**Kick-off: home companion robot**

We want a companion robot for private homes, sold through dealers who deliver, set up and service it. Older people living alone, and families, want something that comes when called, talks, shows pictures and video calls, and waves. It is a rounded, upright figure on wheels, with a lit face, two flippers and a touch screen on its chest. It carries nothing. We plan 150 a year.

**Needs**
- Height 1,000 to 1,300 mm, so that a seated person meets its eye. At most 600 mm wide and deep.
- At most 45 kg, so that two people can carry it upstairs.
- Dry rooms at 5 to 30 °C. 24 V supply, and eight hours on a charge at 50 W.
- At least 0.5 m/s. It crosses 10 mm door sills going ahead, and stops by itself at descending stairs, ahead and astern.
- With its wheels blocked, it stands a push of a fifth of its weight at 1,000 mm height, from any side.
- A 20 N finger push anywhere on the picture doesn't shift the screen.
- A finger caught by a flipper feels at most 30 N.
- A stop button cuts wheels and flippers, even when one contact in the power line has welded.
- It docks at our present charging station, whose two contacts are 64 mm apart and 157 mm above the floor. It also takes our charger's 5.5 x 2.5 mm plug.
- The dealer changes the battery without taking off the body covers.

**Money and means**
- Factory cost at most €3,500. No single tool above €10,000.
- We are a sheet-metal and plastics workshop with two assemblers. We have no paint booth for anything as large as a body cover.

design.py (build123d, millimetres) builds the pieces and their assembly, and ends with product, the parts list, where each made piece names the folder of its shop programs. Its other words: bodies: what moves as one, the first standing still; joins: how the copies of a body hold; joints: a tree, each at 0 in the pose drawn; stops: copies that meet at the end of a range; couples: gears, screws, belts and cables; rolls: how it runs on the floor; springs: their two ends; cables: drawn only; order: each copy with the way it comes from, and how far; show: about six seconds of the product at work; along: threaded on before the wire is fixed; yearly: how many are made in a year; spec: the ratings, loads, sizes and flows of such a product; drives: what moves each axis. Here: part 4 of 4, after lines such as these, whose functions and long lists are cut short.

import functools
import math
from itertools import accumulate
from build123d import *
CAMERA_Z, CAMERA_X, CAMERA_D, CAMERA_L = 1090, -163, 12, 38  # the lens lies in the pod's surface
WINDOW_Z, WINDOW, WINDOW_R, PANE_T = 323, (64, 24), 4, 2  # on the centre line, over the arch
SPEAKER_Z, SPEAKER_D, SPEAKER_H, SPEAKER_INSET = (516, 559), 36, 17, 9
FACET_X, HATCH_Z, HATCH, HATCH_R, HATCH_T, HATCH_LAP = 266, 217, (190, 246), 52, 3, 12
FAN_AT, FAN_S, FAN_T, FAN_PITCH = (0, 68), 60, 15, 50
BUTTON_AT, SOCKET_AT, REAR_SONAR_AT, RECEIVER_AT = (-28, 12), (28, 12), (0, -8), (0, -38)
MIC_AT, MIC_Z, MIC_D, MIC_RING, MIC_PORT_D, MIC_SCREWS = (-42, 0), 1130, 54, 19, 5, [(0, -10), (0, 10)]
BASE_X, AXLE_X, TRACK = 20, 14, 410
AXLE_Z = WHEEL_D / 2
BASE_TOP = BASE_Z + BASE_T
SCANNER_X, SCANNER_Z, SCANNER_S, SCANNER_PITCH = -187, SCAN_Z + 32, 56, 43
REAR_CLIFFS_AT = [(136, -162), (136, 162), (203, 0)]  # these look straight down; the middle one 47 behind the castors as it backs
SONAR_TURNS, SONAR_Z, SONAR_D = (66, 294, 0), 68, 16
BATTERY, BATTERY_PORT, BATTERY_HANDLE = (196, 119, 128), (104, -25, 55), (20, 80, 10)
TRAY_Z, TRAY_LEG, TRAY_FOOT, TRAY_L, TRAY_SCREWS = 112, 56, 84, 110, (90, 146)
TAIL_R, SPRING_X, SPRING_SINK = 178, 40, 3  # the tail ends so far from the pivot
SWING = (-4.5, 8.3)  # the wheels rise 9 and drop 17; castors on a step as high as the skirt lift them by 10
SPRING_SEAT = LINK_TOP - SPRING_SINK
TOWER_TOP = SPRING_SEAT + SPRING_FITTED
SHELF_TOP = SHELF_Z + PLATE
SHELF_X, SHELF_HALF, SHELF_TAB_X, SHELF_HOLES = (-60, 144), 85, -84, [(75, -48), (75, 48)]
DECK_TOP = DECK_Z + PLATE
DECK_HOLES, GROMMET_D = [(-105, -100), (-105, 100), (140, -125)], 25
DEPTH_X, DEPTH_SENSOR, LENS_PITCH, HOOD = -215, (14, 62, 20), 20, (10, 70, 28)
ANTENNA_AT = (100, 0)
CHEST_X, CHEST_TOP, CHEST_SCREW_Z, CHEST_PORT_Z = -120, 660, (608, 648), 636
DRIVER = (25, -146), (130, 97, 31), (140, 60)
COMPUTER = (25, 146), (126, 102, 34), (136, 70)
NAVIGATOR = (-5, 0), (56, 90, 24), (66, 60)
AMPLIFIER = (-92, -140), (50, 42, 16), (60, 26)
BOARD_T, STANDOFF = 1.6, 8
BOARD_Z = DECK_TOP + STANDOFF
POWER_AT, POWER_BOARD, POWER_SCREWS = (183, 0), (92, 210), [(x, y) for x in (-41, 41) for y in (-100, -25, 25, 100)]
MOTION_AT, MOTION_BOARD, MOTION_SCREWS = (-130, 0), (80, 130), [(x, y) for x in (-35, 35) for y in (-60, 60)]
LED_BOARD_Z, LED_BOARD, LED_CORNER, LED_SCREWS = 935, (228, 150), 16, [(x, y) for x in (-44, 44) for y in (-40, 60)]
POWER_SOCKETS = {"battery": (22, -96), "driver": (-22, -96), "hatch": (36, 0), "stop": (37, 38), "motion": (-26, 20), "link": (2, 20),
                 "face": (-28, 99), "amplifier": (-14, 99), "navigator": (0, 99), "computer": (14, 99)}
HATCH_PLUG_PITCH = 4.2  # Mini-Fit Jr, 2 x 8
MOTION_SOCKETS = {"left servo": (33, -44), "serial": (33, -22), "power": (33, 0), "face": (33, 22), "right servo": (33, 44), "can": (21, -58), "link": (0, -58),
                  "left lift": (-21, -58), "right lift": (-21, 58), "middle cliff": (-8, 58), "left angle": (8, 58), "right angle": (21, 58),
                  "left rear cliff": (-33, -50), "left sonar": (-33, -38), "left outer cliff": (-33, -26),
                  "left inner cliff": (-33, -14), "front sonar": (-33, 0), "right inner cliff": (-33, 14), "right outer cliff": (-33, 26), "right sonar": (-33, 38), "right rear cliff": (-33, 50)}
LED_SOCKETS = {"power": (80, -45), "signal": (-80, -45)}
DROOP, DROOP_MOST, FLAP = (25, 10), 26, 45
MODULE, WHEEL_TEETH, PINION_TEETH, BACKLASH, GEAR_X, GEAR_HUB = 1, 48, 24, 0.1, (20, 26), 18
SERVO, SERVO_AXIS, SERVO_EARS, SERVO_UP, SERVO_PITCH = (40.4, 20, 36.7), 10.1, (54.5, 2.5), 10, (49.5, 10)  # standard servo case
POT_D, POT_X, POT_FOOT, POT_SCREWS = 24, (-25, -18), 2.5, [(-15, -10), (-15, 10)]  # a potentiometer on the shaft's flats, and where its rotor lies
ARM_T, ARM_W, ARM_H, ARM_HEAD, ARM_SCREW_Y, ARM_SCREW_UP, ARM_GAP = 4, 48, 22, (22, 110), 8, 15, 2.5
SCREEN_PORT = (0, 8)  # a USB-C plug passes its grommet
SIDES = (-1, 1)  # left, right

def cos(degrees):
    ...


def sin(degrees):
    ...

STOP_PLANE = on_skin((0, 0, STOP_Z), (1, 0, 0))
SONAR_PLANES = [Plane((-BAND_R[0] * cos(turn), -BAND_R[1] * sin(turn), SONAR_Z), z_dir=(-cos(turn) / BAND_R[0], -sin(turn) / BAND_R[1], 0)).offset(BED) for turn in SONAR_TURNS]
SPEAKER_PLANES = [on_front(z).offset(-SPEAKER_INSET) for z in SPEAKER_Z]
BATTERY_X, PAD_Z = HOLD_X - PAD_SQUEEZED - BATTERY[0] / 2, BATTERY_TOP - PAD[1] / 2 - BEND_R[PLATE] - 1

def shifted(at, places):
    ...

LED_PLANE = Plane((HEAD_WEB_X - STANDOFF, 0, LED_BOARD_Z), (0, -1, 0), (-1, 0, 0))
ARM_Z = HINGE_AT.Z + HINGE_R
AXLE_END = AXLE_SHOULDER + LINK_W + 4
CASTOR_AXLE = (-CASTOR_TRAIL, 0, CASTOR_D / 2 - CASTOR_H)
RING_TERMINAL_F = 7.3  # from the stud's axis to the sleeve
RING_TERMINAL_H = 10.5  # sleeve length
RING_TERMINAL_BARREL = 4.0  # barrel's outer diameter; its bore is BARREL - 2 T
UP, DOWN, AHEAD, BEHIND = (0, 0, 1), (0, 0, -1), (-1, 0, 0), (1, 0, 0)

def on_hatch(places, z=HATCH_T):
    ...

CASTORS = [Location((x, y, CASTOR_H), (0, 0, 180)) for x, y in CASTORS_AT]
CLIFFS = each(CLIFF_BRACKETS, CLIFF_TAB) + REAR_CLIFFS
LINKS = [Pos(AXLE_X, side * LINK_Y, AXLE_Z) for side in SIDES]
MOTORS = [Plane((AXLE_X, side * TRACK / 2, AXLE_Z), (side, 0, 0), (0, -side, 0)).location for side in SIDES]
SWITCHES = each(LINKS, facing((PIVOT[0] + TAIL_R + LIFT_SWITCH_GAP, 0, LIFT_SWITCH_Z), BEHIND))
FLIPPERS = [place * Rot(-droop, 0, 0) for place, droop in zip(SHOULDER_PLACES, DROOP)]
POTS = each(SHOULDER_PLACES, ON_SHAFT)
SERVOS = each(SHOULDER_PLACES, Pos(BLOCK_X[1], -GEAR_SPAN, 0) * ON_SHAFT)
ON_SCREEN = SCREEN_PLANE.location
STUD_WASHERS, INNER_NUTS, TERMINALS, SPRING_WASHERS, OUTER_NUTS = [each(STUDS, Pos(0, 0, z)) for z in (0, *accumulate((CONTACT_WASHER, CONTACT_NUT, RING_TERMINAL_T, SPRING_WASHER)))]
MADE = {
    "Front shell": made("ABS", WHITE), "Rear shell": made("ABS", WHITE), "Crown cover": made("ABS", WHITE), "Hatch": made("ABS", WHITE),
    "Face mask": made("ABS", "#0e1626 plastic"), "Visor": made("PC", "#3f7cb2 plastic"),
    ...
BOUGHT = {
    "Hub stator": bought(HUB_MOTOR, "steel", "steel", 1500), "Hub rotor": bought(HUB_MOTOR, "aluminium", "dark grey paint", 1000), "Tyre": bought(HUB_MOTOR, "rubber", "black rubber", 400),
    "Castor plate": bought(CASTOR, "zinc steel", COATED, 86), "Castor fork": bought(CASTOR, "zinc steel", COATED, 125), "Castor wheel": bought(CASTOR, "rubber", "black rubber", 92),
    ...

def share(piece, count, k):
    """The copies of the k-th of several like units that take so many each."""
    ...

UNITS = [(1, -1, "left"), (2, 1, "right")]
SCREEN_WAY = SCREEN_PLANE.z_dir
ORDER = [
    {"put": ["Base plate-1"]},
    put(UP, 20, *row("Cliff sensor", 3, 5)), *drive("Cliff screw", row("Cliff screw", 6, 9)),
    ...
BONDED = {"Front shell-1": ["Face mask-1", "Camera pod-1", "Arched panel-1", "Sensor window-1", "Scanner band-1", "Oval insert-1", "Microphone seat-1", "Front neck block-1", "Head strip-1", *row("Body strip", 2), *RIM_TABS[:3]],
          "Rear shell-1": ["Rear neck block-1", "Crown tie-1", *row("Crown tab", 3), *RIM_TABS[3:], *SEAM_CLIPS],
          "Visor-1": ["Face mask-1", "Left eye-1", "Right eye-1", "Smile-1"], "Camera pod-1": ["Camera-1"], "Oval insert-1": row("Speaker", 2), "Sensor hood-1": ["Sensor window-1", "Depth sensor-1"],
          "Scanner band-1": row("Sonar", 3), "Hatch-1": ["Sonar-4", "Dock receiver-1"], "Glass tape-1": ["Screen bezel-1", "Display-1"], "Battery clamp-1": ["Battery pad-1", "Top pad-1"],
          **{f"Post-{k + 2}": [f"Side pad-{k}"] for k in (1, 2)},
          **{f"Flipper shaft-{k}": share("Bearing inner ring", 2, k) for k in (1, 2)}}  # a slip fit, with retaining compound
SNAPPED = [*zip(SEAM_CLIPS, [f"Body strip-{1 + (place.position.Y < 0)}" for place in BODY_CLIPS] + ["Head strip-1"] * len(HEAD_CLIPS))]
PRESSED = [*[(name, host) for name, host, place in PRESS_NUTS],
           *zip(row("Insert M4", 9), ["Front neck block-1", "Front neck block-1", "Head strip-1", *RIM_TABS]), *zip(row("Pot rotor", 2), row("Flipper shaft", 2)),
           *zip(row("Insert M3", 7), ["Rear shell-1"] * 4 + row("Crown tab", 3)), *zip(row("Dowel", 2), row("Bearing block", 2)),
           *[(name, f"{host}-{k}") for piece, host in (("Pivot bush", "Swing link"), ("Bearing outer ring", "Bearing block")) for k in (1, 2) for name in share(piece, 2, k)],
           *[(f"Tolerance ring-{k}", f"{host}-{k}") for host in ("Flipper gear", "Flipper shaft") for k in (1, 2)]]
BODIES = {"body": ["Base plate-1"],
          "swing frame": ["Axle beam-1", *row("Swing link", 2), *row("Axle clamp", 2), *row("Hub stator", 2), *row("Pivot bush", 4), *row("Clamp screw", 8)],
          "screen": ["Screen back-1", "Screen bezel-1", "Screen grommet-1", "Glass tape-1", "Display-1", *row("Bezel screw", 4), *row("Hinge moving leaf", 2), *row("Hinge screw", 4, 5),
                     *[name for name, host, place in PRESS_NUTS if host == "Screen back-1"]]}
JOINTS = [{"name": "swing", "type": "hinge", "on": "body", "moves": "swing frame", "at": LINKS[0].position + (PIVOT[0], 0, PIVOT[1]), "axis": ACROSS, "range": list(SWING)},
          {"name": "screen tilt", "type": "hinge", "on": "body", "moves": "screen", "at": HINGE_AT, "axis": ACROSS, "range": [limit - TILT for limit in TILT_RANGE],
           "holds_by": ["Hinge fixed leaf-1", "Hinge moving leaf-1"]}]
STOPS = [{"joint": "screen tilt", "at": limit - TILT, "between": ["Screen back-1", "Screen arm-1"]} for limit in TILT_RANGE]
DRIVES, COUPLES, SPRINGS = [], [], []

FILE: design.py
for k, side, hand in UNITS:
    link, droop = LINKS[k - 1].position, DROOP[k - 1]
    BODIES[f"{hand} wheel"] = [f"Hub rotor-{k}", f"Tyre-{k}"]
    BODIES[f"{hand} flipper"] = [f"Flipper top-{k}", f"Flipper base-{k}", f"Flipper lens-{k}", f"Flipper shaft-{k}", f"Flipper gear-{k}", f"Tolerance ring-{k}", f"Gear clip-{k}",
                                 f"Pot rotor-{k}", *share("Bearing inner ring", 2, k), *share("Flipper screw", 4, k)]
    BODIES[f"{hand} pinion"] = [f"Pinion-{k}", f"Servo output-{k}", f"Pinion screw-{k}"]
    JOINTS += [{"name": f"{hand} wheel", "type": "hinge", "on": "swing frame", "moves": f"{hand} wheel", "at": MOTORS[k - 1].position, "axis": (0, -1, 0)},
               {"name": f"{hand} flipper", "type": "hinge", "on": "body", "moves": f"{hand} flipper", "at": FLIPPERS[k - 1].position, "axis": (side, 0, 0), "range": [droop - DROOP_MOST, droop - DROOP_MOST + FLAP]},
               {"name": f"{hand} pinion", "type": "hinge", "on": "body", "moves": f"{hand} pinion", "at": SERVOS[k - 1].position, "axis": (side, 0, 0)}]
    STOPS += [{"joint": "swing", "at": limit, "between": [f"Swing link-{k}", f"{stop}-{k}"]} for limit, stop in zip(SWING, ("Bump stop", "Droop stop"))]
    COUPLES += [{"follows": f"{hand} pinion", "drive": f"{hand} flipper", "ratio": -WHEEL_TEETH / PINION_TEETH, "between": [f"Pinion-{k}", f"Flipper gear-{k}"]}]
    SPRINGS += [{"copy": f"Wheel spring-{k}", "from": ["swing frame", link + (SPRING_X, 0, SPRING_SEAT)], "to": ["body", link + (SPRING_X, 0, TOWER_TOP)]}]
    DRIVES += [{"joint": f"{hand} wheel", "by": [f"Hub stator-{k}", f"Hub rotor-{k}"], "rated": 4, "peak": 8, "speed": 360},  # held to 0.52 m/s ahead, stopping in 104 mm; 0.2 m/s astern
               # 2 to 1, through the tolerance ring, which slips at 22 N on a finger under the blade. The loop closes on the shaft's potentiometer, behind the ring, so a slip loses nothing.
               {"joint": f"{hand} flipper", "by": [f"Servo case-{k}", f"Servo output-{k}"], "rated": 0.5, "peak": 1, "speed": 60}]
CORNERS = [f"{hand} {end}" for end in ("front", "rear") for k, side, hand in UNITS]
for k, end in enumerate(CORNERS, 1):
    BODIES[f"{end} fork"], BODIES[f"{end} castor"] = [f"Castor fork-{k}"], [f"Castor wheel-{k}"]
    JOINTS += [{"name": f"{end} swivel", "type": "hinge", "on": "body", "moves": f"{end} fork", "at": CASTORS[k - 1].position, "axis": UP},
               {"name": f"{end} castor", "type": "hinge", "on": f"{end} fork", "moves": f"{end} castor", "at": (CASTORS[k - 1] * Pos(CASTOR_AXLE)).position, "axis": (0, -1, 0)}]


def lead(d, colour, *corners, moving=("body", 0)):
    """A cable along these corners, each rounded to 3.5 diameters; the first few may ride on a moving body."""
    points = [Vector(corner) for corner in corners]
    ways = [(b - a).normalized() for a, b in zip(points, points[1:])]
    stations = [(0, points[0], ways[0])]
    for n, (before, after) in enumerate(zip(ways, ways[1:]), 1):
        leg = 3.5 * d * math.tan(math.radians(before.get_angle(after)) / 2)
        stations += [(n, points[n] - before * leg, before), (n, points[n] + after * leg, after)]
    stations += [(len(ways), points[-1], ways[-1])]
    return {"d": d, "finish": f"{colour} rubber", "through": [[moving[0] if n < moving[1] else "body", point, way] for n, point, way in stations]}


def level(z, *places):
    return [(*tuple(place)[:2], z) for place in places]


def behind(place, *depths):
    return [(place * Pos(0, 0, -depth)).position for depth in depths]


def power(name):
    return (*shifted(POWER_AT, [POWER_SOCKETS[name]])[0], BOARD_Z + BOARD_T)


def motion(name):
    return (*shifted(MOTION_AT, [MOTION_SOCKETS[name]])[0], BOARD_Z + BOARD_T)


def port(unit, column, side):
    (x, y), (length, width, height), pitch = unit
    return x + 20 * column, y + side * (width / 2 - 8), DECK_TOP + height - 1


def over(height, start, *way):
    """Up out of one socket, across at this height over the deck, and down into the last."""
    return [start, *level(DECK_TOP + height, start, *way), way[-1]]


def threaded(hole, turn, z, height, *way):
    """From level z through a grommet, at this place round its bore, and across to a socket at this height over the deck."""
    lane = (hole[0] + 5.5 * cos(turn), hole[1] + 5.5 * sin(turn))
    return [(*lane, z), *level(DECK_TOP + height, lane, *way), way[-1]]


def to_plug(riser, height, pin):
    """Up past the deck's edge, and down into the hatch's one plug at this pair of pins."""
    plug = Vector(power("hatch")) + (0, (pin - 3.5) * HATCH_PLUG_PITCH, 0)
    return [*level(DECK_TOP + height, riser, plug), plug]


def from_hatch(d, colour, at, depth, riser, height, pin):
    start = on_hatch([at])[0] * Pos(0, 0, -depth)
    inside = min(riser[0], start.position.X - 5 * d)
    way = [(inside, at[0]), (inside, riser[1])] + [riser] * (inside < riser[0])
    return lead(d, colour, start.position, *level(start.position.Z, *way), *to_plug(riser, height, pin))


def from_terminal(colour, place, riser, pin):
    crimp, corner = [(place * Pos(RING_TERMINAL_F + x, 0, RING_TERMINAL_BARREL / 2)).position for x in (1, RING_TERMINAL_H + 24)]
    return lead(2.5, colour, crimp, corner, (*riser, corner.Z + 30), *to_plug(riser, 48, pin))


REAR_HOLE, (POWER_RISER, SIGNAL_RISER) = DECK_HOLES[2], SHELF_HOLES
BATTERY_SOCKET = Vector(BATTERY_X, 0, TRAY_Z) + BATTERY_PORT
CHANNEL_Z = ARM_Z + ARM_H / 2
CABLES = [
    lead(7, "red", BATTERY_SOCKET, BATTERY_SOCKET + (46, 0, 0), *threaded(REAR_HOLE, 300, BATTERY_SOCKET.Z, 62, power("battery"))),
    lead(7, "red", *over(74, power("driver"), (120, -172), port(DRIVER, 2, -1))),
    from_hatch(3.5, "black", BUTTON_AT, 37, (241, -58), 62, 0), from_hatch(3, "black", SOCKET_AT, 18.5, (235, 58), 56, 2.4),
    *[from_terminal(colour, place, (243, side * 70), 1.2 + side * 0.3) for place, side, colour in zip(TERMINALS, SIDES, ("red", "black"))],
    from_hatch(2.5, "grey", REAR_SONAR_AT, 16, (240, 46), 42, 5.5), from_hatch(2.5, "grey", RECEIVER_AT, 14, (240, -46), 68, 7),
    lead(2, "black", *behind(on_hatch([(FAN_AT[0] + 26, FAN_AT[1] + 17)], 0)[0], FAN_T, FAN_T + 16), *level(HATCH_Z + FAN_AT[1] + 17, power("hatch")), power("hatch")),
    lead(3.5, "yellow", *behind(STOP_PLANE.location, 47, 66), *level(DECK_TOP + 82, behind(STOP_PLANE.location, 66)[0], power("stop")), power("stop")),
    lead(4, "black", *over(62, power("computer"), port(COMPUTER, 2, 1))),
    lead(3, "black", *over(46, power("navigator"), (120, 30), port(NAVIGATOR, 0.5, 1))),
    lead(3, "black", *over(40, power("amplifier"), (120, 10), (-70, -50), port(AMPLIFIER, 0.5, 1))),
    lead(5, "black", *over(54, power("motion"), motion("power"))),
    lead(5, "grey", *over(97, power("link"), (-70, -35), motion("link"))),
    lead(3, "grey", *over(48, motion("can"), (-70, -92), port(DRIVER, 0, 1))),
    lead(3, "grey", *over(46, motion("serial"), port(NAVIGATOR, -0.5, -1))),
    lead(4, "blue", *over(68, port(NAVIGATOR, -0.5, 1), port(COMPUTER, 0, -1))),
    lead(3, "grey", *over(90, port(COMPUTER, -2, 1), (-125, 90), port(AMPLIFIER, -0.5, 1))),
    lead(3, "grey", *level(SCANNER_Z - 8, (SCANNER_X - 20, -SCANNER_S / 2), (SCANNER_X - 20, -41)), (SCANNER_X - 20, -41, 190),
         *threaded(DECK_HOLES[0], 140, 190, 68, (-70, -20), port(NAVIGATOR, 0.5, -1))),
    lead(3.5, "grey", (DEPTH_X + DEPTH_SENSOR[0], 0, WINDOW_Z), *level(WINDOW_Z, (-150, 0), (-75, 100), port(COMPUTER, -2, -1)), port(COMPUTER, -2, -1)),
    lead(2.5, "grey", *behind(SONAR_PLANES[2].location, 16, 28), *level(SONAR_Z, (-160, 12), (-70, 12)), (-70, 12, 190), *threaded(DECK_HOLES[1], 226, 190, 54, motion("front sonar"))),
    lead(2.5, "grey", (*REAR_CLIFFS_AT[2], BASE_TOP + 14), *level(90, REAR_CLIFFS_AT[2], (228, 30), (228, 110)), *level(220, (228, 110), (100, 122)), *threaded(DECK_HOLES[1], 42, 220, 32, motion("middle cliff"))),
    *[lead(2.5, "black", *behind(plane.location, SPEAKER_H, SPEAKER_H + 14), *level(DECK_TOP + height, behind(plane.location, SPEAKER_H + 14)[0], port(AMPLIFIER, column, -1)), port(AMPLIFIER, column, -1))
      for plane, column, height in zip(SPEAKER_PLANES, (-0.5, 0.5), (107, 113))],
    lead(4, "black", *behind(ON_SCREEN * Pos(SCREEN_PORT), 1, 26), (-150, 10, CHANNEL_Z), (-110, -10, CHANNEL_Z), (-82, 0, CHEST_PORT_Z), (-25, 0, CHEST_PORT_Z),
         *level(DECK_TOP + 102, (-25, 0), port(COMPUTER, -1, -1)), port(COMPUTER, -1, -1), moving=("screen", 1)),
    lead(3, "black", *behind(LED_PLANE.location * Pos(LED_SOCKETS["power"]), 0, 50), *threaded(POWER_RISER, 0, LED_BOARD_Z + LED_SOCKETS["power"][1], 70, power("face"))),
    lead(3, "grey", *behind(LED_PLANE.location * Pos(LED_SOCKETS["signal"]), 0, 50), *threaded(SIGNAL_RISER, 144, LED_BOARD_Z + LED_SOCKETS["signal"][1], 76, motion("face"))),
    lead(3, "grey", (CAMERA_X + CAMERA_L, 0, CAMERA_Z), (-105, 0, CAMERA_Z), (-75, 45, 1058), *threaded(SIGNAL_RISER, 72, 1058, 76, port(COMPUTER, 1, -1))),
    lead(3, "grey", (*MIC_AT, MIC_Z - BOARD_T - 5), *level(1066, MIC_AT, (30, 0)), *threaded(SIGNAL_RISER, 0, 1066, 70, port(COMPUTER, 2, -1))),
    lead(2, "black", (*ANTENNA_AT, SHELF_TOP - 8), *level(640, ANTENNA_AT, SIGNAL_RISER), *level(DECK_TOP + 88, SIGNAL_RISER, (75, 100), port(COMPUTER, 1, 1)), port(COMPUTER, 1, 1)),
]
for k, side, hand in UNITS:
    hole, axle_end, switch = DECK_HOLES[k - 1], side * (TRACK / 2 - AXLE_END), SWITCHES[k - 1]
    rear, sonar = REAR_CLIFFS_AT[k - 1], SONAR_PLANES[k - 1].location
    servo = behind(SERVOS[k - 1] * Pos(-20, 0), SERVO[2] - SERVO_UP, SERVO[2] + 4)
    pot = [(POTS[k - 1] * Pos(-reach, 0, POT_X[0] + 3)).position for reach in (POT_D / 2, 44)]
    CABLES += [
        lead(6, "black", (AXLE_X, axle_end, AXLE_Z), (AXLE_X, side * 104, AXLE_Z), (-66, side * 104, AXLE_Z), (-66, side * 104, 140),
             *threaded(hole, 0, 236, 67 + 8 * k, (-70, -96), port(DRIVER, k - 3, 1)), moving=("swing frame", 2)),
        lead(3, "grey", *behind(switch, -30, -43), *level(208, behind(switch, -43)[0], (90, side * 116)), *threaded(hole, side * 70, 208, 38, motion(f"{hand} lift"))),
        *[lead(2.5, "grey", *behind(place, -14, -26), *level(z, behind(place, -26)[0]), *threaded(hole, side * turn, z, height, motion(f"{hand} {name} cliff")))
          for name, place, turn, z, height in zip(("inner", "outer"), CLIFFS[2 * k - 2:2 * k], (188, 150), (196, 201), (38, 43))],
        lead(2.5, "grey", (*rear, BASE_TOP + 14), *level(202, rear, (100, side * 128)), *threaded(hole, side * 112, 202, 46, motion(f"{hand} rear cliff"))),
        lead(2.5, "grey", *behind(sonar, 16, 28), *level(180, behind(sonar, 28)[0]), *threaded(hole, side * 290, 222, 50, motion(f"{hand} sonar"))),
        lead(3, "orange", *servo, *level(745, servo[1]), *threaded(SHELF_HOLES[k - 1], side * 216, 745, 60, motion(f"{hand} servo"))),
        lead(2.5, "grey", *pot, *level(762, pot[1]), *threaded(SHELF_HOLES[k - 1], side * 288, 762, 115 + 3 * side, motion(f"{hand} angle"))),
    ]

product = {
    "name": "Home companion robot",
    "yearly": 150,
    "pieces": {**{name: {"folder": name.lower().replace(" ", "_"), **piece} for name, piece in MADE.items()}, **BOUGHT},
    "bodies": BODIES,
    "joins": [[name, host, "glue"] for host, names in BONDED.items() for name in names] + [[*pair, "press"] for pair in PRESSED] + [[*pair, "snap"] for pair in SNAPPED],
    "joints": JOINTS,
    "stops": STOPS,
    "couples": COUPLES,
    "springs": SPRINGS,
    "drives": DRIVES,
    "rolls": {"along": AHEAD, "wheels": [["left wheel", "Tyre-1"], ["right wheel", "Tyre-2"], *[[f"{end} castor", f"Castor wheel-{k}"] for k, end in enumerate(CORNERS, 1)]]},
    # Rails, all on the power board:
    #   Battery 24 V, 25 A fuse: from the pack (7 mm lead, XT60), whose own board watches its cells and its thermistor.
    #     Charged at 3 A from the charge socket or the two dock contacts, each through a 5 A fuse and a diode.
    #   Drive 24 V, 20 A peak: through two relays in series, with nothing across either, to the wheel driver (7 mm lead, XT60). Before they close, a transistor charges the bus
    #     through 22 ohm, a resettable fuse and a diode; each relay is then tried alone, and the bus voltage shows if the other has welded.
    #     The stop button, behind a 2 A fuse, has a contact for each coil; the second relay's also feeds that transistor. So it cuts wheels and flippers even with one relay welded or one contact stuck. The charge socket's break contact lies in their return: plugged in, it can't drive.
    #     The stop button, power-on and a 0.1 s watchdog each clear a latch, which keeps the first relay open until the user confirms on the screen; a reset drops the second too.
    #   Servo 6 V, 5 A: converter behind the relays, to the motion board (5 mm lead), where each servo has a 2.5 A fuse.
    #     It also feeds the lift switches, through a resettable fuse (0.1 A); the precharge brings it up, so they are read before the relays close.
    #   12 V, 5 A, of which 3 A are drawn: converter behind the power button and its 5 A fuse. Each lead has a fuse of its own: computer 2.5 A, navigator and amplifier 1 A, face board and fan 0.5 A.
    #   5 V, of which 0.5 A are drawn: a like converter behind the same button and fuse; 0.5 A fuse to the hatch's sensors, 1 A to the motion board.
    #     That makes its own 3.3 V, and has resettable fuses for its sensors' leads (0.5 A) and its potentiometers' (0.1 A).
    #   Ground: tied to the deck at one plated screw hole.
    # All leads of the hatch end in one keyed 16-way plug at the power board's rear edge, 45 mm inside the opening, beside the stop button's.
    # Wheel driver, 2 x 15 A, with its peak set to 16 A for the motors' 8 N m: each hub motor's phases, Hall sensors and encoder in a 6 mm lead out of its axle; CAN to the motion board.
    #   There is no friction brake: at rest it holds the wheels by their encoders, and it shorts the windings when the relays drop its supply.
    #   It holds with 20 N more than the slope asks (97 N at most), so a push from ahead or behind rolls the robot away before a castor lifts.
    #   It reports the wheels' current, so that the robot stops when it touches something.
    # Motion board: a 3 mm lead to each servo (2.2 A stalled); inputs for both flippers' potentiometers, seven cliff sensors, three sonars and two lift switches;
    #   four outputs to the face board; a serial line to the navigator.
    #   A 5 mm lead to the power board: outputs for both relays and the precharge; the voltages of battery, drive bus, charger, dock and both stop contacts; rear sonar and dock receiver.
    # Navigator: feeds and reads the scanner; Ethernet to the computer.
    # Computer: feeds and reads camera, microphones and depth sensor by USB, and the display by one lead through its arm; antenna; line out to the amplifier, which drives both speakers.
    # Each lead is a sheath with all its cores. Plugs, ties, and the slack that lets hatch and shells come off are not drawn
    "cables": CABLES,
    "order": ORDER,
    "show": [{"move": {"roll": 400}, "seconds": 1.5},
             {"move": {"left flipper": 42, "right flipper": 28}, "seconds": 0.8},
             {"move": {"left flipper": 0, "right flipper": -15}, "seconds": 0.8},
             {"move": {"screen tilt": 16, "left flipper": 42}, "seconds": 1},
             {"move": {"left flipper": 0, "right flipper": 28}, "seconds": 0.8},
             {"move": {"roll": 100, "screen tilt": 0, "right flipper": 0}, "seconds": 1.5}],
    "spec": {"size": [None, None, 1150], "grams": 35000, "volts": 24, "watts": 50, "run_hours": 8,
             "loads": [{"on": "Display-1", "newtons": 20, "way": -SCREEN_WAY}]},
}
